**Kick-off: recoil starter for the small hedge trimmer**

Our petrol hedge trimmer gets a new two-stroke engine of 22 to 26 cc. Owners start it by hand, and many complain that the rope jerks when the piston meets compression. We need a pull starter that softens that jerk.

**Fixed by the engine**
- Four M5 screw pads on a 50 mm square, centred on the crankshaft. They stand 3 mm proud of the crankcase.
- Two opposed pawls on the rotor. They push on steps on a 30 mm circle and reach from 3 to 9 mm beyond the pads' plane into the starter. The drive is clockwise, seen from the engine.
- The fan draws its cooling air through the starter.
- One compression takes about 4 J.

**Targets**
- Size without the handle: at most 110 mm across and 40 mm deep. Mass with the handle: at most 180 g.
- Usable rope: 600 to 800 mm.
- The pawls find a step within a third of a turn.
- A hand pull of 150 N gives at least 2.8 N·m at the crankshaft over the whole stroke.
- With the crankshaft held by compression, the hand can draw at least 30 mm more rope before the pull turns solid.
- The rope returns by itself, with a pull of 2 to 10 N.
- Users pull up to 30° off the rope's line.
- The handle takes three gloved fingers, is at least 65 mm wide and doesn't slip when oily.
- Life: 10,000 pulls, in dust, damp, petrol and oil.

**Business**
We build 100,000 a year. The starter should cost us no more than €4.00, assembled, with tooling spread over three years. Processes and suppliers are open.

The designer's answer:

**What the hand and the engine ask**

The largest load is a brisk 150 N pull. On a rope layer of 23.4 mm radius it gives 150 × 23.4 = 3.5 N·m, and I size the drive for 3.6. Two pawls should share this, but one may catch first. It then pushes with 3600 / 12.4 = 290 N, 12.4 mm from the axis, and nothing balances that force sideways. This single-pawl case governs the bearing post and the driving teeth.

**A spring between reel and cam**

A toothed cam fixed to the reel would be cheapest, but it gives none of the 30 mm of cushion. So the cam turns separately, and a torsion spring, the damper, joins it to the reel.

The damper's coil is 13.3 mm high. Stacked between reel and teeth, it would make the starter about 46 mm deep, against 40 allowed. I put most of it inside the rope drum, and the depth comes to 35 mm. From the back, the order is floor, rewind spring, reel with the damper in it, then cam.

**The screws limit the reel**

More drum radius means more torque, but the screw bosses stand in the way. Their centres lie 35.4 mm from the axis and their radius beside the reel is 6.9 mm, so the reel must stay inside about 28.5 mm. It gets a 27 mm radius, with a guard wall about 0.9 mm outside it. The 2.5 mm rope can't slip through that gap.

The drum's radius is 20 mm. Three turns at 21.25 mm and two at 23.4 mm hold 695 mm of rope. A badly laid third layer would reach 26.8 mm, still inside the flanges. A larger drum would lose that margin.

**Rewind spring: turns in hand at both ends**

The spring is a steel strip of 5 × 0.35 mm, 2.4 m long, in a case under the reel. It has 18.4 turns when slack in its case, 21.4 after three turns of preload and 26.5 when the rope runs out. It is solid at (√(9.25² + 2400 × 0.35 / π) − 9.25) / 0.35 = 27.25 turns. About 0.8 turn is left, so the rope ends the pull and the hooks don't. A fourth turn of preload would make the spring solid first.

I estimate 83 N·mm at home and 137 at full stroke, or 3.5 to 6.5 N on the rope. The strip then sees 6 × 137 / (5 × 0.35²) = 1,340 MPa. Its grade, and its life at that stress over 10,000 pulls, are still to be worked out.

**Damper: a stop before the wire suffers**

The wire is 2 mm thick, in 5.5 coils of 19 mm mean diameter, and gives 8.6 N·mm a degree. With 5° of preload and 85° of travel it reaches 0.77 N·m, stores 0.6 J and sees about 1,070 MPa, curvature included.

That is about 53% of the 2,000 MPa at which music wire of this size breaks, and I estimate 100,000 such twists. The need is 10,000 pulls of five turns, so up to 50,000 compressions. With 10° of preload and 100° of travel the wire would see 1,310 MPa and last only 15,000. More coils would spare it too, but each lifts the cam by 2 mm and puts 290 × 2 / 176 = 3 MPa more on the post's root. The stop can't come much earlier, as 30 mm of rope takes 81°.

The coils could serve as their own stop by gripping the hubs inside them. That happens only after about 140°, at over 1,700 MPa, which this wire won't bear for 10,000 pulls. So a lug on the cam meets a wall in the reel at 85° and carries the rest of the torque. The same walls enclose the rope's knot.

**Four teeth on the cam**

Opposed pawls need an even number of steps. Two would let the reel turn half a turn before they catch; four need a quarter turn at most. The teeth stand from 1.5 to 11 mm beyond the pads' plane and so cover the pawls' reach.

**A plastic post, because of the price**

A pressed-in steel pin would be stiffer, but it adds a part and an operation. The €4.00 aim decides for a post moulded with the housing, in PA6 with 30% glass. The post is 12 mm thick under the reel and 10.4 mm under the cam. With a single pawl and the rope pulling the same way, its root sees (290 × 18 + 150 × 6.3) / 176 = 35 MPa.

A die-cast aluminium housing would be about twice as heavy at equal walls, and its running surfaces would need machining. The reel uses the same glass-filled nylon, which resists fuel. Its stop wall takes what the damper doesn't, (3600 − 770) / 16.3 = 174 N, and I haven't yet calculated the stress there. The same nylon would leave the cam too little margin, so the cam is PA6 with 50% glass.

A 4 × 20 mm screw forms its thread in the post and reaches below its root. It clamps a 12 mm washer on the post's end, not on the cam, which leaves reel and cam 0.4 mm of end play.

**Outlet and handle**

The rope runs through an acetal bush with rounded mouths. It is pressed in from inside, so the outgoing rope drags its flange against the wall. The outer mouth turns through 55°. At rest the handle's foot centres on the bush's nose and sits on a ring round it.

The handle is an unequal T, 77 mm wide, with one finger on the short arm and two on the long one. It is polypropylene, with a 1.1 mm TPE skin over the finger side for oily gloves.

**Making 100,000 a year**

All plastic pieces are injection moulded.
- The housing parts at its rim, with one slide for the rope outlet. Its bosses are cored from the back, and seven vents pierce its shoulder.
- The reel needs two slides for its groove, which widens outward for them.
- The cam needs no slide: teeth and well form on one side, the damper's room and the bores on the other.
- The bush has two slides under its bead and two core pins for its mouths.
- The handle has slides for its hollows and bore. The grip is a second shot over it, shut off in a groove round the panel.

Both springs are formed from bought strip and wire. The rewind spring is blackened and oiled, the damper oiled. Screw, washer and rope are bought.

**Assembly**

1. Press the bush into the housing and grease the post.
2. Push the rewind spring from its keeper into the reel. Knot the rope, lay the knot in its nest and wind the rope on.
3. Lower the reel on the post, turning it until the inner hook catches.
4. Fit the damper, then the cam. Turn the cam 5° so that its lug drops beside the nest, then fit washer and screw.
5. With the rope in the rim's notch, turn the reel three turns. Feed the rope through bush and handle, and knot it.

**Check against the brief**

- **Mounting:** met. Four 5.4 mm holes on a 50 mm square; the rim passes the pads' plane by 2 mm, within the 3 mm available.
- **Size:** width met, 96 mm. The model is 35 mm deep; the depth is to be checked again with the rewind spring's cover.
- **Mass:** met, specified at 160 g. The pieces add up to an estimated 137 g.
- **Rope:** met, about 700 mm.
- **Pick-up:** met, a quarter turn at most.
- **Torque:** missed. Without friction the inner layer gives 3.2 N·m. With spring and friction I estimate 2.7 N·m on the outer layer and 2.4 on the inner, and up to 0.4 less on a single pawl. Even 2.0 N·m gives over 12 J a turn, against 4 J for a compression, but 2.8 needs at least 800 / 150 = 5.3 mm more radius, and the screws block a larger reel. Can the buyer widen the screw square, or take 2.0?
- **Cushion:** met, 31 mm of rope on the inner layer. It covers only the first fifth of the peak torque.
- **Return pull:** to be tested. Calculated at 3.5 to 6.5 N before friction.
- **Pull at 30°:** met. The bush's mouth guides the rope up to 55°. At the edge of the handle's socket the rope's flank is about 5 mm off the bush's axis, and the socket's radius is 10 mm.
- **Handle:** width met, 77 mm. Room for three gloved fingers and grip with oily gloves are to be tested.
- **Cooling:** vents provided, airflow to be tested.
- **Life and environment:** to be tested. I estimate 100,000 full twists for the damper, and 10,000 pulls of five turns meet up to 50,000 compressions.
- **Cost:** not costed. Quotes for parts, moulds and assembly must settle it before release, with the tooling spread over 300,000 starters. The moulded post, the plain plastic bearings and the single centre screw serve it.

Weak spots, all still open:
- Thick strip or much grease eats into the rewind spring's 0.8 turn, so both need a limit on the drawing.
- The post's fatigue life is unproved, and its thick root may leave a sink mark. The life must be calculated with the notch at the root; if it falls short, the steel pin has to come back.
- The damper's 5° of preload may be lost in the spring's tolerance. The cam then rattles a little at rest. The tolerance of the legs' angle has to be agreed with the spring's maker.
- A single pawl puts an estimated 75 MPa on the cam's tooth roots and lug. When damp, the nylon with 50% glass bears about 150 MPa, and with 30% it would bear only 110. The cam's hub hangs on a neck of only 1.3 mm. A snapped tooth can throw the user backward, so the neck's stress and the teeth's fatigue must be worked out, and the cam must still be proved on a single pawl.
- The plastic bush wears, but can be driven out and renewed once the reel is off. If it doesn't last 10,000 dusty pulls, it must be made of metal.
- The rewind spring has no cover, so it can jump out when the reel is lifted and cut a hand or hit an eye. A cover with a hole for the arbor must snap onto its case, which costs a part and some depth. The strip runs just above the floor, so the reel and all above it have to rise for the cover. That and the snaps are to be worked out within the 5 mm of free depth.

The model below doesn't have the spring's cover yet. The cover holds up its release, as do the cam's proof, the torque question and the quotes.

design.py (build123d, millimetres) builds the pieces and their assembly, and ends with product, the parts list, where each made piece names the folder of its shop programs. Its other words: bodies: what moves as one, the first standing still; joins: how the copies of a body hold; joints: a tree, each at 0 in the pose drawn; flexible: thin and springy; stops: copies that meet at the end of a range; couples: gears, screws, belts and cables; springs: their two ends; cables: drawn only; order: each copy with the way it comes from, and how far; show: about six seconds of the product at work; stands: false if it is held, hung or bolted down; mounted: what a wall, door or bench holds; comes_out: pulls right out; part_of: the larger machine; in_place: wound, tied or threaded where it sits; yearly: how many are made in a year; spec: the ratings, loads, sizes and flows of such a product.

FILE: design.py
"""Recoil starter of a hedge trimmer, with a spring-damped cam. It lies on its back, engine side up."""
import functools
import math

from build123d import *


DRAFT = 0.6
PLAY = 0.125  # a side, on running fits
END_PLAY, ROOT_R, LEAD_IN = 0.4, 0.5, 0.7
UP = (Align.CENTER, Align.CENTER, Align.MIN)

# Housing
RIM_R, HEIGHT, WALL, SKIRT_Z = 48, 35, 2, 31
FLOOR_R, SHOULDER_R = 26.5, 120
BOLT_SQUARE, BOLT_HOLE = 50, 5.4  # crankcase face: four M5 screws on a 50 mm square
BOLT_R = BOLT_SQUARE / math.sqrt(2)
BOSS_R, BOSS_Z, BOSS_COLLAR_R = 6.7, 33, 7.3
BOLT_SEAT_D, BOLT_SEAT_Z = 10.4, 29  # takes an ISO 7089 M5 washer
GUARD_R, GUARD_WALL, GUARD_Z = 28.1, 1.4, 32.4
RING_R, RING_WALL, RING_Z, RING_FROM, RING_SPAN = 38, 2, 24, 180, 316
VENT_IN, VENT_MID, VENT_OUT = 29.3, 36.5, 43
VENT_TIP, VENT_BOW, VENT_SPAN = 11, (-1, 20.5), 24  # degrees at those three radii
VENT_FROM, VENT_STEP, VENTS = 205.5, 28.9, (0, 1, 3, 4, 6, 7, 9)  # none at the bosses
POST_R, POST_TIP_R, POST_Z, POST_ROOT_R = 6, 5.2, 24.6, 1.4  # greased
PILOT_D = 3.5  # at its mouth; 3.1 at the screw's tip
PAD_Z, PAD_R, PAD_EDGE_Z = 3.8, 15, 2.6  # the thick floor bears the side load of a single pawl
RIBS, RIB, RIB_OUT = 12, 1.4, 24  # they end inside the reel's spring case
ARBOR_R, HOOK_WALL, ARBOR_GAP = 8.5, 1.5, 80
GUSSETS, GUSSET_STEP, GUSSET_SPAN = 5, 60, 20

# Rope outlet: x across the rope, y along it
OUTLET_TURN, OUTLET_OFFSET, OUTLET_Z = 31, 18.5, 16
OUTLET = Rot(0, 0, OUTLET_TURN) * Pos(-OUTLET_OFFSET, 0, OUTLET_Z)
POCKET_Y, POCKET_LEFT, POCKET_RIGHT, POCKET_KNEE, POCKET_ARC = 31.5, -6.5, 12.2, 20, (90, 172)
HUMP_R, POCKET_CORNER_R = 12, 0.8
TROUGH_R, SOCKET_Y, SEAT_Y, SEAT_D = 6.6, 33.4, 36.5, 12.6
GUIDE_FLANGE_D, GUIDE_FLANGE_L, GUIDE_SEAM = 10, 3.4, 2.2
GUIDE_D, GUIDE_TIGHT, GUIDE_BORE = 8, 0.09, 3.4
GUIDE_NOSE_D, GUIDE_NOSE_L, NOSE_CONE, GUIDE_BEAD = 7, 2.6, 1.2, 0.1
INLET_R, BELL_R, BELL_ANGLE = 2.4, 3, 55  # the rounded mouths that the rope runs over
GUIDE_Y = POCKET_Y - (GUARD_Z - OUTLET_Z + GUIDE_FLANGE_D / 2) * math.tan(math.radians(DRAFT))
GUIDE_SHANK_L = SEAT_Y - GUIDE_Y
GUIDE_L = GUIDE_SHANK_L + GUIDE_NOSE_L
GUIDE_WAIST_Z = GUIDE_L - BELL_R * math.sin(math.radians(BELL_ANGLE))

# Reel
REEL_R, REEL_Z, REEL_RIM_Z, LAND_R, RECESS_R = 27, 22, 21, 20.6, 18.2
NOTCH_AT, NOTCH_W, NOTCH_R = 113, 2.6, 22.7
WEB_Z, WEB, CASE_R, CASE_Z, CASE_GAP = 9.2, 1.5, 25.4, 4.2, 11
DRUM_R, GROOVE_Z, HUB_R, HUB_Z = 20, 19.3, 7.8, 17
PEG_WALL, PEG_Z, PEG_LEAD, PEG_SPAN = 2.8, 14.5, 2.5, 45
NEST_R, NEST_WALL, NEST_Z, NEST_SPAN, STOP_SPAN = 10.7, 1, 18.1, 84, 10  # the knot's nest, whose end walls stop the cam
ROPE_D, LEAVES_AT = 2.5, 200  # the rope, and the angle at which it comes off the reel
ROPE_L, ROPE_Z, OUTER_LAYER_R = 820, 15.1, 23.4  # 695 on the drum, 60 from there to the handle, 65 in the knots
KNOT_D, KNOT_R, KNOT_Z, KNOT_TAIL = 6.2, 14.95, 14.2, 7
STROKE, HAND_FORCE = 700, 150  # the stroke ends where the rope runs out
ROPE_R = 22  # the stroke over the angle that the reel turns

# Cam
CAM_Z, CAM_TIP_R, CAM_FLAT, TOOTH_FACE, RAMP_FROM, TEETH, TEETH_AT = 31.5, 15, 10.5, 4.4, 6, 4, 46
FLANGE_R, WELL_R, WELL_FLOOR_R, LEG_HOLE = 17.6, 7.9, 7.3, 2.3
MARK_R, MARK_D, SLIT_W, SLIT_Z, SLIT_DEPTH = 14, 3.9, 8, 25.2, 0.9
FLANGE, LIP_Z, LIP, LUG_Z, LUG = 2, 18.5, 1.4, 14, 2.2
COIL_ROOM_R, COIL_ROOM_Z, NECK_FILLET = 10.7, 24.4, 1.2
TOOTH_CORE_D, TOOTH_CORE_R, TOOTH_CORE_AT = 2, 11.1, 40  # too narrow for the damper's leg to stray into
WELL_Z = POST_Z - END_PLAY

# Rewind spring: 2.4 m of greased strip, which pulls the rope with 3.5 to 6.5 N and has 0.8 turn left when the rope runs out
STRIP_T, STRIP_W, STRIP_HOOK_R, STRIP_TAIL, INNER_TAIL, TAIL_FLARE = 0.35, 5, 1.1, 4, 2, 20
SPIRAL_TURNS, FREE_TURNS = 21, 13  # as fitted, in whole turns, and as made; it has 18.4 in its case before the preload
INNER_PITCH, OUTER_PITCH = 2.4, 0.55
SPIRAL_IN, SPIRAL_OUT, STRIP_Z = ARBOR_R + STRIP_HOOK_R, CASE_R - STRIP_HOOK_R, PAD_Z + 0.05
SPIRAL = [min(SPIRAL_IN + INNER_PITCH * max(k - 1, 0) / 2, SPIRAL_OUT - OUTER_PITCH * (SPIRAL_TURNS - k / 2)) for k in range(2 * SPIRAL_TURNS + 1)]
SPIRAL_RADII = [(inner + outer) / 2 for inner, outer in zip(SPIRAL, SPIRAL[1:])]
HOOK_PLAY = STRIP_HOOK_R - (STRIP_T + HOOK_WALL) / 2  # a side, between a hook and the wall in it

# Damper spring: 8.6 N mm a degree, so 0.77 N m and 0.6 J when the cam's lug meets its stop
WIRE_D, COIL_R, LEG_Z, LEG_AT = 2, 9.5, 31, -4.5  # the leg's tip stands in the cam's face
COILS, COIL_PITCH, WIRE_BEND_R, WIRE_TAIL = 5.5, 2.05, 3, 5
PRELOAD, TWIST = 5, 85  # degrees at rest, and from there to the stop, which comes before the coils grip the bosses
COIL_Z = WEB_Z + WEB + WIRE_D / 2
HOOK_AT = LEG_AT - 360 * COILS

# JIS B 1122 truss head tapping screw, and ISO 7093 washer
HEAD_D, HEAD_H, CROSS_AT = 9.4, 2.5, 32
SCREW_D, SCREW_L, SCREW_PITCH = 4, 20, 1.41
WASHER_D, WASHER_BORE, WASHER_T = 12, 4.3, 1

# Handle: y along the rope from its foot, x along the bar
BAR_T, NECK_W, FINGER_R, BACK_R = 12.8, 12.4, 6, 2.7
BLANK_AT, BLANK, BACK, BACK_ARC = (9, 50), (80, 64), (83.5, -108.3), 185
SCALLOPS = [((-8.5, -8.5), 37), ((23.5, 13.5), 25.5), ((42.5, 20), 26.7)]  # centre and radius
THROATS, THROAT_R, CREST, CREST_R = [(-6, 29), (6, 33)], 3, (23.5, 40), 8
ENDS, END_R = [(-29.5, 25), (-10, 5), (20, 5), (47.5, 46), (47.5, 54), (45, 76), (-25.5, 76)], 3
FOOT_R, FOOT_L, FLARE_L = 7.2, 8.5, 3.5
PANEL_PROUD, PANEL_GROOVE, PANEL_ARC = 0.25, 0.8, 140
PANEL_HEM = [(44, 40), (10, 19.2), (-10, 12), (-23, 18)]
HEEL, PEAK, VALLEY, TOE = (-24.4, 36.3), (12, 57), (4.4, 46.5), (37.6, 62)  # corners of the grip's panel
GRIP_T, BORE_D, FOOT_BORE_D, FOOT_MOUTH_D, CORE_WALL, CELL_W, KNOT_Y = 1.1, 3.2, 9, 11.4, 3, 7.7, 30
CELLS = [(-26.5, -8, 53), (-6.5, 9, 62), (10.5, 27, 69), (28.5, 43.5, 73)]  # from, to and top of each hollow


def polar(r, angle):
    return r * math.cos(math.radians(angle)), r * math.sin(math.radians(angle))


def lean(height):
    """What a drafted wall gains over this height."""
    return height * math.tan(math.radians(DRAFT))


def on_outlet(x, y):
    return list((OUTLET * Pos(x, y, 0)).position)


def across_rope(y):
    """The plane across the outlet: x as the outlet's, normal outward along the rope, y downward."""
    return Plane(OUTLET * Pos(0, y, 0) * Rot(-90, 0, 0))


def corner(sketch, point):
    return sketch.vertices().sort_by_distance((*point, 0))[0]


def curved_wall(r, width, start, span):
    """Outline of a round-ended wall about the axis."""
    with BuildSketch(mode=Mode.PRIVATE) as outline:
        SlotArc(Edge.make_three_point_arc(*(polar(r, start + k * span / 2) for k in range(3))), width)
    return outline.sketch


def sector(inner, outer, start, span):
    """Outline of a part of a ring about the axis, with radial ends."""
    with BuildSketch(mode=Mode.PRIVATE) as outline:
        Polygon((0, 0), *(polar(2 * outer, start + k * span / 2) for k in range(3)), align=None)
        Circle(outer, mode=Mode.INTERSECT)
        Circle(inner, mode=Mode.SUBTRACT)
    return outline.sketch


@functools.cache
def dish(inset=0):
    """The housing's outer form, or with an inset the room in it."""
    foot, knee = (FLOOR_R - inset / 2, inset), (RIM_R - 0.2 - inset, SKIRT_Z)
    with BuildPart() as form:
        with BuildSketch(Plane.XZ):
            with BuildLine():
                Polyline(foot, (0, inset), (0, HEIGHT + inset), (RIM_R - 0.9 * inset, HEIGHT + inset), knee)
                RadiusArc(knee, foot, SHOULDER_R - inset)
            make_face()
        revolve()
    return form.part


def channel(radius, y, length, way, taper=0):
    """A half round along the rope, with drafted sides that run on downward (way 1) or upward (way -1)."""
    reach, splay = 10, 1.5
    with BuildPart() as form:
        with BuildSketch(across_rope(y)):
            with BuildLine():
                bow = CenterArc((0, 0), radius, 90 + 90 * way + splay, 180 - 2 * splay)
                Polyline(bow @ 1, bow @ 1 + (bow % 1) * reach, bow @ 0 - (bow % 0) * reach, bow @ 0)
            make_face()
        extrude(amount=length, taper=taper)
    return form.part


@functools.cache
def housing_outside():
    """The dish with the bulge under the rope guide."""
    return dish() + channel(TROUGH_R + WALL, SOCKET_Y, -15, -1)


def guard_outline():
    """Inside of the guard wall at its top: a circle that opens into the outlet's pocket."""
    with BuildSketch() as outline:
        Circle(GUARD_R)
        with Locations(Rot(0, 0, OUTLET_TURN) * Pos(-OUTLET_OFFSET, 0)):
            start, end = (Vector(OUTLET_OFFSET, 0) + polar(GUARD_R - 0.05, angle) for angle in POCKET_ARC)
            Polygon((OUTLET_OFFSET, 0), start, (POCKET_RIGHT, POCKET_Y), (POCKET_LEFT, POCKET_Y), (POCKET_LEFT, POCKET_KNEE), end, align=None)
        fillet(corner(outline, on_outlet(POCKET_LEFT, POCKET_Y)[:2]), POCKET_CORNER_R)
    return outline.sketch


def make_housing():
    inside = guard_outline()
    with BuildPart() as guard_room:
        with BuildSketch(Plane.XY.offset(GUARD_Z)):
            add(inside)
            with Locations((-BOLT_R, 0)):
                Circle(BOSS_COLLAR_R, mode=Mode.SUBTRACT)
        extrude(amount=-GUARD_Z - 1, taper=DRAFT)
    with BuildPart() as guard:
        with BuildSketch(Plane.XY.offset(GUARD_Z)):
            add(inside)
            offset(amount=GUARD_WALL)
        extrude(amount=-GUARD_Z - 1, taper=-DRAFT)
        add(guard_room.part, mode=Mode.SUBTRACT)

    with BuildPart() as housing:
        Cylinder(RIM_R + 2, 2 * HEIGHT)
        add(dish(WALL), mode=Mode.SUBTRACT)
        # Vents, swept like fan blades
        with BuildSketch() as vent:
            with BuildLine():
                ThreePointArc(polar(VENT_IN, 0), polar(VENT_MID, VENT_BOW[0]), polar(VENT_OUT, 0))
                CenterArc((0, 0), VENT_OUT, 0, VENT_SPAN)
                ThreePointArc(polar(VENT_OUT, VENT_SPAN), polar(VENT_MID, VENT_BOW[1]), polar(VENT_IN, VENT_TIP))
                CenterArc((0, 0), VENT_IN, 0, VENT_TIP)
            make_face()
            fillet(vent.vertices().sort_by_distance((0, 0, 0))[-2:], ROOT_R)
        shaft = extrude(amount=SKIRT_Z, dir=(0, 0, 1), taper=-DRAFT, mode=Mode.PRIVATE)
        with Locations([Rot(0, 0, VENT_FROM + k * VENT_STEP) for k in VENTS]):
            add(shaft, mode=Mode.SUBTRACT)
        # Ring rib, guard wall, hump and bosses
        with BuildSketch(Plane.XZ.rotated((0, 0, RING_FROM))) as rib:
            with Locations((RING_R, 0)):
                Trapezoid(RING_WALL + 2 * lean(RING_Z), RING_Z, 90 - DRAFT, align=(Align.CENTER, Align.MIN))
            fillet(rib.vertices().group_by(Axis.Y)[-1], ROOT_R)
        revolve(revolution_arc=RING_SPAN)
        add(guard.part)
        add(channel(HUMP_R, POCKET_Y + 0.5, 16, 1))
        add(channel(TROUGH_R, SOCKET_Y, -15, -1) & guard_room.part, mode=Mode.SUBTRACT)
        with BuildPart(mode=Mode.PRIVATE) as boss:
            Cone(BOSS_R + lean(BOSS_Z), BOSS_R, BOSS_Z, align=UP)
            fillet(boss.edges().filter_by(GeomType.CIRCLE).sort_by(Axis.Z)[-1], 0.5)
        with PolarLocations(BOLT_R, 4):
            add(boss.part)
        # The floor thickens toward the post, and its ribs carry the rewind spring
        with BuildSketch(Plane.XZ):
            Polygon((0, 1), (GUARD_R, 1), (GUARD_R, PAD_EDGE_Z), (CASE_R, PAD_EDGE_Z), (PAD_R, PAD_Z), (0, PAD_Z), align=None)
        revolve()
        with BuildSketch(Plane.XY.offset(1)):
            with PolarLocations(PAD_R - 1, RIBS, 180 / RIBS):
                Rectangle(RIB_OUT - PAD_R + 1, RIB, align=(Align.MIN, Align.CENTER))
        extrude(amount=PAD_Z - 1, taper=DRAFT)
        add(housing_outside(), mode=Mode.INTERSECT)
        with PolarLocations(BOLT_R, 4):
            add(bolt_seat(), mode=Mode.SUBTRACT)
        # Socket for the handle's foot, with the seat that holds the guide
        add(socket(), mode=Mode.SUBTRACT)
        with Locations(across_rope(SOCKET_Y)):
            Cone(SEAT_D / 2 + 0.1, SEAT_D / 2, SEAT_Y - SOCKET_Y, align=UP)
        add(guide_hole(), mode=Mode.SUBTRACT)
        add(post())
        # Pilot hole for the centre screw, which reaches down past the post's root
        with BuildSketch(Plane.XZ):
            Polygon((0, WALL), (PILOT_D / 2 - lean(POST_Z - WALL), WALL), (PILOT_D / 2, POST_Z - 1), (SCREW_D / 2 + 0.1, POST_Z), (0, POST_Z), align=None)
        revolve(mode=Mode.SUBTRACT)
    return housing.part


def post():
    """The post, tied by gussets to the arbor. The rewind spring's hook drops into the arbor's gap and is turned onto its end"""
    collar, step = WEB_Z - END_PLAY, HUB_Z - LEAD_IN
    with BuildPart() as arbor:
        with BuildSketch(Plane.XY.offset(PAD_Z)):
            add(curved_wall(ARBOR_R, HOOK_WALL, ARBOR_GAP, 360 - ARBOR_GAP + math.degrees(HOOK_PLAY / ARBOR_R)))
        extrude(amount=WEB_Z - PAD_Z, dir=(0, 0, 1), taper=DRAFT)
        Cone(ARBOR_R + WEB_Z / 2, ARBOR_R, WEB_Z, align=UP, mode=Mode.INTERSECT)  # leads the spring's first turn on
    with BuildPart() as pockets:
        with BuildSketch(Plane.XY.offset(WEB_Z + 1)):
            starts = [ARBOR_GAP + k * GUSSET_STEP for k in range(GUSSETS)]
            for start, end in zip(starts, [*starts[1:], 360 + ARBOR_GAP]):
                add(sector(POST_R + 0.2, ARBOR_R + 1, start + GUSSET_SPAN, end - start - GUSSET_SPAN))
        extrude(amount=WEB_Z + 1 - PAD_Z, dir=(0, 0, -1), taper=DRAFT)
        fillet(pockets.edges().group_by(Axis.Z)[0], ROOT_R)
    with BuildPart() as form:
        with BuildSketch(Plane.XZ) as section:
            Polygon((0, PAD_Z), (ARBOR_R, PAD_Z), (ARBOR_R, collar), (POST_R + lean(step - collar), collar), (POST_R, step),
                    (POST_TIP_R + lean(POST_Z - HUB_Z), HUB_Z), (POST_TIP_R, POST_Z), (0, POST_Z), align=None)
            fillet(corner(section, (POST_R, collar)), POST_ROOT_R)
            chamfer(corner(section, (POST_TIP_R, POST_Z)), END_PLAY)
        revolve()
        add(pockets.part, mode=Mode.SUBTRACT)
        add(arbor.part)
    return form.part


def bolt_seat():
    """Counterbore from the back, and the screw's hole."""
    with BuildPart() as form:
        with BuildSketch(Plane.XZ):
            Polygon((0, 0), (BOLT_SEAT_D / 2 + lean(BOLT_SEAT_Z), 0), (BOLT_SEAT_D / 2, BOLT_SEAT_Z), (BOLT_HOLE / 2 + lean(BOSS_Z - BOLT_SEAT_Z), BOLT_SEAT_Z),
                    (BOLT_HOLE / 2, BOSS_Z), (0, BOSS_Z), align=None)
        revolve()
    return form.part


def socket(length=20):
    return channel(HUMP_R - WALL, SOCKET_Y, length, 1, taper=-DRAFT)


def guide_hole():
    with BuildPart() as form:
        with BuildSketch(across_rope(GUIDE_Y - 0.2)):
            Circle(GUIDE_D / 2)
        extrude(amount=GUIDE_L)
    return form.part


def make_reel():
    web_top, bore = WEB_Z + WEB, POST_R + PLAY
    with BuildPart() as reel:
        with BuildSketch(Plane.XZ) as section:
            Polygon((bore + lean(HUB_Z - WEB_Z), WEB_Z), (REEL_R, WEB_Z), (REEL_R, REEL_RIM_Z),
                    (LAND_R + 0.2, REEL_Z - 0.4), (LAND_R - 0.1, REEL_Z), (RECESS_R, REEL_Z), (RECESS_R - lean(REEL_Z - web_top), web_top),
                    (HUB_R + lean(HUB_Z - web_top), web_top), (HUB_R, HUB_Z), (bore, HUB_Z), align=None)
            fillet([corner(section, point) for point in ((REEL_R, REEL_RIM_Z), (HUB_R, web_top), (HUB_R, HUB_Z), (RECESS_R, web_top))], ROOT_R)
            chamfer(corner(section, (bore, WEB_Z)), LEAD_IN)
        revolve()
        add(rope_groove(), mode=Mode.SUBTRACT)
        # Case of the rewind spring: the outer hook goes round the end of its wall
        with BuildSketch(Plane.XY.offset(WEB_Z)):
            add(curved_wall(CASE_R, HOOK_WALL, -math.degrees(HOOK_PLAY / CASE_R), 360 - CASE_GAP))
        extrude(amount=WEB_Z - CASE_Z, dir=(0, 0, -1), taper=DRAFT)
        # The damper's hook goes round the end of a curved peg
        with BuildSketch(Plane.XY.offset(web_top)):
            add(curved_wall(COIL_R + WIRE_BEND_R, PEG_WALL, HOOK_AT - PEG_LEAD, PEG_SPAN))
        extrude(amount=PEG_Z - web_top, dir=(0, 0, 1), taper=DRAFT)
        # The nest keeps the knot and its tail off the damper, and its end walls are the stops of the cam's lug
        with BuildSketch(Plane.XY.offset(web_top)):
            add(sector(NEST_R, RECESS_R + 1, -NEST_SPAN / 2, NEST_SPAN))
            add(sector(NEST_R + NEST_WALL, DRUM_R, STOP_SPAN - NEST_SPAN / 2, NEST_SPAN - 2 * STOP_SPAN), mode=Mode.SUBTRACT)
        extrude(amount=NEST_Z - web_top, dir=(0, 0, 1), taper=DRAFT)
        # Notch that holds the rope while the spring is preloaded
        with BuildSketch(Plane.XY.offset(GROOVE_Z - 1)):
            SlotCenterPoint(polar(REEL_R, NOTCH_AT), polar(NOTCH_R, NOTCH_AT), NOTCH_W)
        extrude(amount=REEL_Z - GROOVE_Z + 1, mode=Mode.SUBTRACT)
        add(rope_hole(), mode=Mode.SUBTRACT)
    return reel.part


def rope_groove(out=REEL_R + 1):
    """It widens toward the rim, for the slides that form it"""
    low, flare = WEB_Z + WEB + 0.2, 0.3
    with BuildPart() as form:
        with BuildSketch(Plane.XZ) as section:
            Polygon((DRUM_R, low), (REEL_R + 0.5, low - flare), (out, low - flare),
                    (out, GROOVE_Z + flare), (REEL_R + 0.5, GROOVE_Z + flare), (DRUM_R, GROOVE_Z), align=None)
            fillet(section.vertices().group_by(Axis.X)[0], 2 * ROOT_R)
        revolve()
    return form.part


def rope_hole():
    """The rope's end goes through a flared hole in the drum to its knot"""
    with BuildPart() as form:
        with Locations(Pos(RECESS_R - 0.5, 0, KNOT_Z) * Rot(0, 90, 0)):
            Cone(ROPE_D / 2 + 0.15, ROPE_D / 2 + 0.85, 4, align=UP)
    return form.part

def coil_room():
    """Room for the damper in the cam, well rounded where the hub hangs on the head; it opens at the foot of each ramp as a slit."""
    rise = COIL_ROOM_Z - HUB_Z
    with BuildPart() as form:
        with BuildSketch(Plane.XZ) as section:
            Polygon((HUB_R, HUB_Z), (COIL_ROOM_R + lean(rise), HUB_Z), (COIL_ROOM_R, COIL_ROOM_Z), (HUB_R + lean(rise), COIL_ROOM_Z), align=None)
            fillet(corner(section, (HUB_R, COIL_ROOM_Z)), NECK_FILLET + 0.2)
            fillet(corner(section, (COIL_ROOM_R, COIL_ROOM_Z)), ROOT_R)
        revolve()
        with BuildSketch(Plane.XY.offset(HUB_Z)):
            with PolarLocations(CAM_FLAT, TEETH, TEETH_AT):
                Rectangle(2 * SLIT_DEPTH, SLIT_W)
        extrude(amount=SLIT_Z - HUB_Z, taper=DRAFT)
    return form.part

def cam_cores():
    """The bore that runs on the post, the hole for the damper's leg, and a hollow under each of the other three teeth."""
    bore, coil_top = POST_TIP_R + PLAY, COIL_Z + COILS * COIL_PITCH
    with BuildPart() as form:
        with BuildSketch(Plane.XZ):
            Polygon((0, HUB_Z), (bore + LEAD_IN, HUB_Z), (bore + lean(WELL_Z - HUB_Z), HUB_Z + LEAD_IN), (bore, WELL_Z), (0, WELL_Z), align=None)
        revolve()
        with Locations(Rot(0, 0, LEG_AT) * Pos(COIL_R, WIRE_BEND_R, LIP_Z)):
            Cone(LEG_HOLE / 2 + lean(CAM_Z - LIP_Z), LEG_HOLE / 2, CAM_Z - LIP_Z, align=UP)
        # A slope that leads the leg into its hole and clears its bend
        with BuildSketch(Plane.YZ.rotated((0, 0, LEG_AT)).offset(COIL_R)):
            Polygon((-LEAD_IN, coil_top), (WIRE_BEND_R, coil_top), (WIRE_BEND_R, coil_top + WIRE_BEND_R + LEAD_IN), align=None)
        extrude(amount=WIRE_D / 2 + 0.1, both=True)
        with BuildSketch(Plane.XY.offset(LIP_Z)):
            with PolarLocations(TOOTH_CORE_R, TEETH - 1, TEETH_AT + TOOTH_CORE_AT, 360 - 360 / TEETH):
                Circle(TOOTH_CORE_D / 2)
        extrude(amount=CAM_Z - FLANGE - LIP_Z, taper=DRAFT)
    return form.part


def make_cam():
    tip = (TOOTH_FACE, -math.sqrt(CAM_TIP_R**2 - TOOTH_FACE**2))
    with BuildPart() as cam:
        with BuildSketch(Plane.XZ):
            Polygon((0, HUB_Z), (HUB_R + 0.5, HUB_Z), (HUB_R + 0.5, REEL_Z - FLANGE), (FLANGE_R - LIP, REEL_Z - FLANGE), (FLANGE_R - LIP + 0.05, LIP_Z),
                    (FLANGE_R - 0.05, LIP_Z), (FLANGE_R, REEL_Z - 0.3), (FLANGE_R - 0.3, REEL_Z), (0, REEL_Z), align=None)
        revolve()
        # The lug rests on one wall of the knot's nest, and meets the other when the damper is wound up
        drafted = math.degrees(lean(REEL_Z - FLANGE - WEB_Z - WEB) / FLANGE_R)
        with BuildSketch(Plane.XY.offset(REEL_Z - FLANGE)):
            add(sector(FLANGE_R - 0.2 - LUG, FLANGE_R - 0.2, NEST_SPAN / 2 - drafted, 360 - NEST_SPAN - TWIST + 2 * drafted))
        extrude(amount=REEL_Z - FLANGE - LUG_Z, dir=(0, 0, -1), taper=DRAFT)
        # Teeth: a steep face that drives clockwise, and a ramp for the engine's pawls to ride over
        with BuildSketch(Plane.XY.offset(REEL_Z)) as teeth:
            with BuildSketch(mode=Mode.PRIVATE) as tooth:
                with BuildLine():
                    Polyline((CAM_FLAT, -RAMP_FROM), (CAM_FLAT, TOOTH_FACE), (TOOTH_FACE, TOOTH_FACE), tip)
                    TangentArc((CAM_FLAT, -RAMP_FROM), tip, tangent=(0, -1))
                make_face()
            with PolarLocations(0, TEETH, TEETH_AT):
                add(tooth.sketch)
            Circle(WELL_FLOOR_R)
            roots = PolarLocations(0, TEETH, TEETH_AT).local_locations
            fillet([teeth.vertices().sort_by_distance((root * Pos(CAM_FLAT, TOOTH_FACE)).position)[0] for root in roots], ROOT_R + 0.2)
        extrude(amount=CAM_Z - REEL_Z, taper=DRAFT)
        chamfer(cam.faces().sort_by(Axis.Z)[-1].edges(), 0.2)
        # Well for the screw
        with BuildSketch(Plane.XZ) as well:
            Polygon((0, WELL_Z), (WELL_FLOOR_R, WELL_Z), (WELL_R, CAM_Z), (0, CAM_Z), align=None)
            fillet(corner(well, (WELL_FLOOR_R, WELL_Z)), NECK_FILLET)
        revolve(mode=Mode.SUBTRACT)
        add(coil_room(), mode=Mode.SUBTRACT)
        add(cam_cores(), mode=Mode.SUBTRACT)
        # Ejector marks
        with BuildSketch(Plane.XY.offset(REEL_Z)):
            with PolarLocations(MARK_R, TEETH, TEETH_AT):
                Circle(MARK_D / 2)
        extrude(amount=-0.3, taper=45, mode=Mode.SUBTRACT)
    return cam.part


def tail_tip():
    """The inner end of the rewind spring, which flares toward the post."""
    return Vector(ARBOR_R, 0) + polar(STRIP_HOOK_R, 180 - TAIL_FLARE) - polar(INNER_TAIL, 90 - TAIL_FLARE)


def make_rewind_spring():
    """Flat spiral of half turns that crowd outward, with a hook at each end, as it sits with its preload"""
    with BuildPart() as spring:
        with BuildLine() as path:
            PolarLine(tail_tip(), INNER_TAIL, 90 - TAIL_FLARE)
            CenterArc((ARBOR_R, 0), STRIP_HOOK_R, 180 - TAIL_FLARE, TAIL_FLARE - 180)
            for k, radius in enumerate(SPIRAL_RADII):
                CenterArc(((radius - SPIRAL[k]) * (1 if k % 2 else -1), 0), radius, 180 * (k % 2), -180)
            hook = CenterArc((CASE_R, 0), STRIP_HOOK_R, 180, 180)
            PolarLine(hook @ 1, STRIP_TAIL, 90)
        line = path.wire()
        with BuildSketch(Plane(line @ 0, x_dir=(0, 0, 1), z_dir=line % 0)):
            Rectangle(STRIP_W, STRIP_T, align=(Align.MIN, Align.CENTER))
        sweep(path=line)
    return spring.part


def make_damper_spring():
    """Right-hand coil that the drive tightens, with a hook below and a leg above. Its preload holds the cam's lug on its stop."""
    outer, top = COIL_R + 2 * WIRE_BEND_R, COILS * COIL_PITCH
    with BuildPart() as spring:
        with BuildLine() as hook:
            CenterArc((COIL_R + WIRE_BEND_R, 0), WIRE_BEND_R, 180, 180)
            Line((outer, 0), (outer, WIRE_TAIL))
        with BuildLine() as turn:
            Helix(COIL_PITCH, COIL_PITCH / 2, COIL_R)
        with BuildLine() as leg:
            bend = TangentArc((COIL_R, 0, top), (COIL_R, WIRE_BEND_R, top + WIRE_BEND_R), tangent=(0, 1, 0))
            Line(bend @ 1, (COIL_R, WIRE_BEND_R, LEG_Z - COIL_Z))
        with BuildSketch(Plane.XZ, mode=Mode.PRIVATE) as wire:
            with Locations((COIL_R, 0)):
                Circle(WIRE_D / 2)
        sweep(wire.sketch, hook.wire())
        half_turn = sweep(wire.sketch, turn.wire(), is_frenet=True, mode=Mode.PRIVATE)
        with Locations([Pos(0, 0, k * COIL_PITCH / 2) * Rot(0, 0, 180 * k) for k in range(round(2 * COILS))]):
            add(half_turn)
        add(sweep(Pos(0, 0, top) * wire.sketch, leg.wire(), mode=Mode.PRIVATE), rotation=(0, 0, 360 * COILS))
    return spring.part


def make_rope_guide():
    """A bush along z with a rounded mouth at each end. It is pressed in until its flange bears on z = 0 and its bead is past the seat.
    Its coned nose centres the handle's foot."""
    r, flange, bore = (GUIDE_D + GUIDE_TIGHT) / 2, GUIDE_FLANGE_D / 2, GUIDE_BORE / 2
    with BuildPart() as guide:
        with BuildSketch(Plane.XZ) as section:
            with BuildLine():
                bell = CenterArc((bore + BELL_R, GUIDE_WAIST_Z), BELL_R, 180, -BELL_ANGLE)
                Polyline(bell @ 0, (bore + lean(GUIDE_WAIST_Z + GUIDE_FLANGE_L), -GUIDE_FLANGE_L), (flange - 0.25, -GUIDE_FLANGE_L),
                         (flange - 0.2, -GUIDE_SEAM), (flange - 0.05, -GUIDE_SEAM), (flange, 0),
                         (r, 0), (r, GUIDE_SHANK_L), (r + GUIDE_BEAD, GUIDE_SHANK_L + GUIDE_BEAD),
                         (r, GUIDE_L - NOSE_CONE), (GUIDE_NOSE_D / 2, GUIDE_L), bell @ 1)
            make_face()
            fillet(corner(section, (bore, -GUIDE_FLANGE_L)), INLET_R)
            fillet(corner(section, (flange - 0.25, -GUIDE_FLANGE_L)), ROOT_R)
        revolve()
    return guide.part


def bar(inset, thick, back_r=0):
    """The T of the handle, longer than its ends; without back_r it runs on past the back."""
    with BuildPart() as form:
        with BuildSketch(Plane.XY.offset(-thick / 2)) as outline:
            with Locations(BLANK_AT):
                Rectangle(*BLANK)
            with Locations(BACK):
                Circle(BACK_ARC - (inset if back_r else -5), mode=Mode.INTERSECT)
            for centre, radius in SCALLOPS:
                with Locations(centre):
                    Circle(radius + inset, mode=Mode.SUBTRACT)
            with Locations((0, FOOT_L - 1)):
                Rectangle(NECK_W - 2 * inset, KNOT_Y, align=(Align.CENTER, Align.MIN))
            fillet([corner(outline, point) for point in THROATS], THROAT_R + inset)
            fillet(corner(outline, CREST), CREST_R - inset)
        extrude(amount=thick)
        rims = form.edges().filter_by(Plane.XY)
        rims = rims.filter_by(lambda e: e.geom_type == GeomType.CIRCLE or e.length > NECK_W > abs(e.center().X))
        fillet(rims.sort_by(Edge.length)[:-2], FINGER_R - inset)
        if back_r:
            fillet(form.edges().filter_by(Plane.XY).sort_by(Edge.length)[-2:], back_r)
    return form.part


@functools.cache
def skin(inset):
    """The handle's form, so far under the grip's surface."""
    return bar(inset, BAR_T - 2 * inset, BACK_R - inset)


def panel(inset, taper):
    """The outline of the grip's panel, with its zigzag, run through the handle."""
    with BuildPart() as form:
        with BuildSketch() as outline:
            with BuildLine():
                RadiusArc(HEEL, PEAK, PANEL_ARC)
                Line(PEAK, VALLEY)
                RadiusArc(VALLEY, TOE, PANEL_ARC)
                Polyline(TOE, *PANEL_HEM, HEEL)
            make_face()
            offset(amount=-inset, kind=Kind.INTERSECTION)
            for point, radius in ((HEEL, 2.5 - inset), (TOE, 3 - inset), (PEAK, 0.8 - inset / 2), (VALLEY, 0.4 + inset / 2)):
                fillet(corner(outline, point), radius)
        extrude(amount=BAR_T / 2 + 0.5, both=True, taper=taper)
    return form.part


@functools.cache
def handle_outside():
    """The handle before it is hollowed."""
    with BuildPart() as form:
        with BuildSketch() as ends:
            Polygon(*ENDS, align=None)
            fillet([corner(ends, ENDS[0]), corner(ends, ENDS[3])], END_R)
        extrude(amount=BAR_T, both=True, taper=2)
        add(skin(PANEL_PROUD), mode=Mode.INTERSECT)
        add(panel(0, -1) - skin(GRIP_T), mode=Mode.SUBTRACT)
        with BuildSketch():
            Polygon((0, 0), (FOOT_R, 0), (FOOT_R, FOOT_L), (NECK_W / 2 - 0.7, FOOT_L + FLARE_L), (0, FOOT_L + FLARE_L), align=None)
        revolve(axis=Axis.Y)
    return form.part


@functools.cache
def handle_cells():
    """Hollows between ribs, open at the back; the second one hides the knot"""
    with BuildPart() as form:
        for left, right, top in CELLS:
            with BuildSketch(Plane.XZ.offset(-top)):
                with Locations(((left + right) / 2, 0)):
                    RectangleRounded(right - left, CELL_W, 1)
            extrude(amount=top - (KNOT_Y if left < 0 < right else 20), taper=DRAFT)
        add(bar(CORE_WALL, CELL_W + 0.4), mode=Mode.INTERSECT)
    return form.part


def handle_bore():
    """The rope's way through the neck, wider and countersunk in the foot, where it finds the guide's nose"""
    with BuildPart() as form:
        with BuildSketch():
            Polygon((0, 0), (FOOT_MOUTH_D / 2, 0), (FOOT_BORE_D / 2, NOSE_CONE), (FOOT_BORE_D / 2 - lean(FOOT_L), FOOT_L - 2),
                    (BORE_D / 2 + lean(KNOT_Y - FOOT_L), FOOT_L + 2), (BORE_D / 2, KNOT_Y), (0, KNOT_Y), align=None)
        revolve(axis=Axis.Y)
    return form.part


def make_handle():
    with BuildPart() as handle:
        add(handle_outside())
        add(handle_cells(), mode=Mode.SUBTRACT)
        add(handle_bore(), mode=Mode.SUBTRACT)
    return handle.part


def make_grip():
    with BuildPart() as grip:
        add(skin(0))
        add(panel(PANEL_GROOVE, 1), mode=Mode.INTERSECT)
        add(skin(GRIP_T), mode=Mode.SUBTRACT)
    return grip.part


def make_rope():
    """Five turns in two layers, drawn as rings, and the knot in its nest, drawn as a ball with a tail"""
    r, pitch = ROPE_D / 2, ROPE_D - 0.1
    with BuildPart() as rope:
        with BuildSketch(Plane.XZ):
            with Locations([(DRUM_R + r, ROPE_Z + k * pitch) for k in (-1, 0, 1)] + [(OUTER_LAYER_R, ROPE_Z + k * pitch) for k in (-0.5, 0.5)]):
                Circle(r)
        revolve()
        with Locations((KNOT_R, 0, KNOT_Z)):
            Sphere(KNOT_D / 2)
            Cylinder(r - 0.2, DRUM_R + r - KNOT_R, rotation=(0, 90, 0), align=UP)
            Cylinder(r, KNOT_TAIL, rotation=(90, 0, 0), align=UP)
    return rope.part


def make_knot():
    """The overhand knot in the handle, drawn as a ball"""
    with BuildPart() as knot:
        Sphere(KNOT_D / 2)
    return knot.part


def make_washer():
    with BuildPart() as washer:
        with BuildSketch():
            Circle(WASHER_D / 2)
            Circle(WASHER_BORE / 2, mode=Mode.SUBTRACT)
        extrude(amount=WASHER_T)
    return washer.part


def make_centre_screw():
    """It forms its own thread, which locks it, and clamps the washer on the post, not on the cam."""
    with BuildPart() as screw:
        with BuildSketch(Plane.XZ):
            with BuildLine():
                Polyline((0, HEAD_H), (0, -SCREW_L), (SCREW_D / 2, -SCREW_L), (SCREW_D / 2, 0), (HEAD_D / 2, 0), (HEAD_D / 2, 0.5))
                TangentArc((0, HEAD_H), (HEAD_D / 2, 0.5), tangent=(1, 0))
            make_face()
        revolve()
        for plane in (Plane.XZ, Plane.YZ):
            with BuildSketch(plane):
                Polygon((-2.5, HEAD_H), (-0.8, 0.2), (0.8, 0.2), (2.5, HEAD_H), align=None)
            extrude(amount=0.6, both=True, mode=Mode.SUBTRACT)
        with Locations((0, 0, 0.2)):
            Cone(0.6, 1.5, HEAD_H, align=UP, mode=Mode.SUBTRACT)
    return screw.part


def turned(angle, point):
    return list(Vector(point).rotate(Axis.Z, angle))


def on_reel(angle):
    """A point of the rope's last turn, and its direction."""
    return [*polar(OUTER_LAYER_R, angle), ROPE_Z + ROPE_D / 2], [*polar(1, angle - 90), 0]


HANDLE = OUTLET * Pos(0, SEAT_Y, 0)
KNOT_SEAT = KNOT_Y + math.sqrt(KNOT_D**2 - BORE_D**2) / 2
PULL = [*polar(1, OUTLET_TURN + 90), 0]
TORQUE, PAWL_R = 3600, 12.4  # N mm that the hand gives off the full reel, and the arm at which a pawl meets a tooth
ROPE = f"braided nylon starter rope {ROPE_D} mm x {ROPE_L / 1000} m"

if __name__ == "__main__":
    assembly = Compound(children=[
        Location() * make_housing(),  # Housing-1
        OUTLET * Pos(0, GUIDE_Y, 0) * Rot(-90, 0, 0) * make_rope_guide(),  # Rope guide-1
        Pos(0, 0, STRIP_Z) * make_rewind_spring(),  # Rewind spring-1
        Location() * make_reel(),  # Reel-1
        Location() * make_rope(),  # Rope-1
        Pos(0, 0, COIL_Z) * Rot(0, 0, HOOK_AT) * make_damper_spring(),  # Damper spring-1
        Location() * make_cam(),  # Cam-1
        Pos(0, 0, POST_Z) * make_washer(),  # Washer-1
        Pos(0, 0, POST_Z + WASHER_T) * Rot(0, 0, CROSS_AT) * make_centre_screw(),  # Centre screw-1
        HANDLE * make_handle(),  # Handle-1
        HANDLE * make_grip(),  # Grip-1
        HANDLE * Pos(0, KNOT_SEAT, 0) * make_knot(),  # Rope knot-1
    ])

product = {
    "name": "Recoil starter",
    "yearly": 100000,
    "part_of": "petrol hedge trimmer",
    "stands": False,
    "mounted": ["Housing-1"],
    "pieces": {
        "Housing": {"folder": "housing", "material": "PA6-GF30", "finish": "#c82814 plastic"},
        "Reel": {"folder": "reel", "material": "PA6-GF30", "finish": "#232523 plastic"},
        "Cam": {"folder": "cam", "material": "PA6-GF50", "finish": "#252729 plastic"},
        "Rope guide": {"folder": "rope_guide", "material": "acetal (POM)", "finish": "black plastic"},
        "Handle": {"folder": "handle", "material": "PP", "finish": "black plastic"},
        "Grip": {"folder": "grip", "material": "TPE", "finish": "#242524 rubber"},
        "Rewind spring": {"folder": "rewind_spring", "material": "spring steel", "finish": "blackened steel", "flexible": True},
        "Damper spring": {"folder": "damper_spring", "material": "spring steel", "finish": "steel"},
        "Washer": {"bought": "large washer ISO 7093 M4, 4.3 x 12 x 1", "material": "mild steel S235", "finish": "blackened steel"},
        "Centre screw": {"bought": f"truss head tapping screw JIS B 1122 {SCREW_D} x {SCREW_L}, cross recess", "material": "bolt steel 23MnB4", "finish": "blackened steel",
                         "threads": [{"male": True, "d": SCREW_D, "pitch": -SCREW_PITCH, "from": [0, 0, 0], "to": [0, 0, -SCREW_L]}]},
        # One rope: its wound part, its knot in the handle and the cable between them are a single length
        "Rope": {"bought": ROPE, "material": "nylon cord", "finish": "#d8d2c8 fabric", "grams": 3},
        "Rope knot": {"bought": ROPE, "material": "nylon cord", "finish": "#d8d2c8 fabric", "grams": 0.2},
    },
    "bodies": {"frame": ["Housing-1"], "reel": ["Reel-1", "Rope-1"], "cam": ["Cam-1"], "handle": ["Handle-1", "Grip-1", "Rope knot-1"]},
    "joins": [["Rope guide-1", "Housing-1", "press"], ["Grip-1", "Handle-1", "overmould"], ["Rope-1", "Reel-1", "linked"]],
    "joints": [
        # The handle leaves its socket but stays on the rope, which lets it go any way and stops it when it runs out
        {"name": "pull", "type": "slide", "on": "frame", "moves": "handle", "at": on_outlet(0, SEAT_Y), "axis": PULL, "range": [0, STROKE], "comes_out": True},
        {"name": "reel", "type": "hinge", "on": "frame", "moves": "reel", "at": [0, 0, WEB_Z], "axis": [0, 0, -1], "range": [0, math.degrees(STROKE / ROPE_R)]},
        {"name": "damper", "type": "hinge", "on": "reel", "moves": "cam", "at": [0, 0, HUB_Z], "axis": [0, 0, 1], "range": [0, TWIST]},
    ],
    "stops": [{"joint": "pull", "at": 0, "between": ["Handle-1", "Housing-1"]},
              {"joint": "damper", "at": 0, "between": ["Cam-1", "Reel-1"]}, {"joint": "damper", "at": TWIST, "between": ["Cam-1", "Reel-1"]}],
    "couples": [{"follows": "reel", "drive": "pull", "ratio": math.degrees(1 / ROPE_R), "cable": True}],
    "springs": [
        {"copy": "Rewind spring-1", "from": ["frame", [tail_tip().X, tail_tip().Y, STRIP_Z + STRIP_W / 2]],
         "to": ["reel", [CASE_R + STRIP_HOOK_R, STRIP_TAIL, STRIP_Z + STRIP_W / 2]]},
        {"copy": "Damper spring-1", "from": ["reel", turned(HOOK_AT, (COIL_R + 2 * WIRE_BEND_R, WIRE_TAIL, COIL_Z))],
         "to": ["cam", turned(LEG_AT, (COIL_R, WIRE_BEND_R, LEG_Z))]},
    ],
    "cables": [{"d": ROPE_D, "finish": "#d8d2c8 fabric", "through": [
        ["reel", *on_reel(LEAVES_AT + 40)], ["frame", *on_reel(LEAVES_AT)],
        ["frame", on_outlet(0, GUIDE_Y - 1), PULL], ["frame", on_outlet(0, GUIDE_Y + GUIDE_L), PULL], ["handle", on_outlet(0, SEAT_Y + KNOT_SEAT), PULL]]}],
    "order": [
        {"put": ["Housing-1"]},
        {"put": ["Rope guide-1"], "path": [[-8 * PULL[0], -8 * PULL[1], 0], [0, 0, 30]]},
        # The spring is pushed out of a keeper ring into its greased case, where its own pressure on the wall holds it
        {"group": "reel", "steps": [{"put": ["Reel-1"]}, {"put": ["Rewind spring-1"], "from": [0, 0, -1], "travel": 10}, {"put": ["Rope-1"], "in_place": "wound"}]},
        # The reel is turned as it goes down the greased post, until the spring's hook drops into the arbor's gap and catches
        {"put": ["@reel"], "from": [0, 0, 1], "travel": 40},
        {"put": ["Damper spring-1"], "from": [0, 0, 1], "travel": 30},
        # With the leg in its hole, the cam is turned by the preload, so that its lug drops beside the knot's nest
        {"put": ["Cam-1"], "from": [0, 0, 1], "travel": 25},
        {"put": ["Washer-1"], "from": [0, 0, 1], "travel": 15},
        {"put": ["Centre screw-1"], "from": [0, 0, 1], "travel": 30},
        {"group": "handle", "steps": [{"put": ["Handle-1"]}, {"put": ["Grip-1"], "in_place": "poured"}]},
        # First the reel gets three turns of preload, with the rope in its notch, and the rope is fed through the guide
        {"put": ["@handle"], "from": PULL, "travel": 25},
        {"put": ["Rope knot-1"], "in_place": "tied"},
    ],
    "spec": {
        "size": [None, None, HEIGHT],
        "grams": 160,
        "mates": [["Housing-1", f"holes {BOLT_SQUARE}"]],
        "work": [{"drive": "pull", "by": "arm", "out": "reel", "travel": 5 * 360, "newtons": 2800}],
        "loads": [{"joint": "pull", "newtons": HAND_FORCE}, {"on": "Handle-1", "newtons": HAND_FORCE, "way": PULL},
                  {"joint": "damper", "newton_metres": TORQUE / 1000},
                  {"on": "Cam-1", "newtons": TORQUE / PAWL_R, "way": [*polar(1, TEETH_AT + 90), 0],
                   "at": turned(TEETH_AT, (PAWL_R, TOOTH_FACE, (REEL_Z + CAM_Z) / 2))}],
    },
    "show": [
        {"move": {"pull": TWIST * math.radians(ROPE_R), "damper": TWIST}, "seconds": 1.5},
        {"move": {"pull": 360, "damper": 0}, "seconds": 1.5},
        {"move": {"pull": 0}, "seconds": 3},
    ],
}
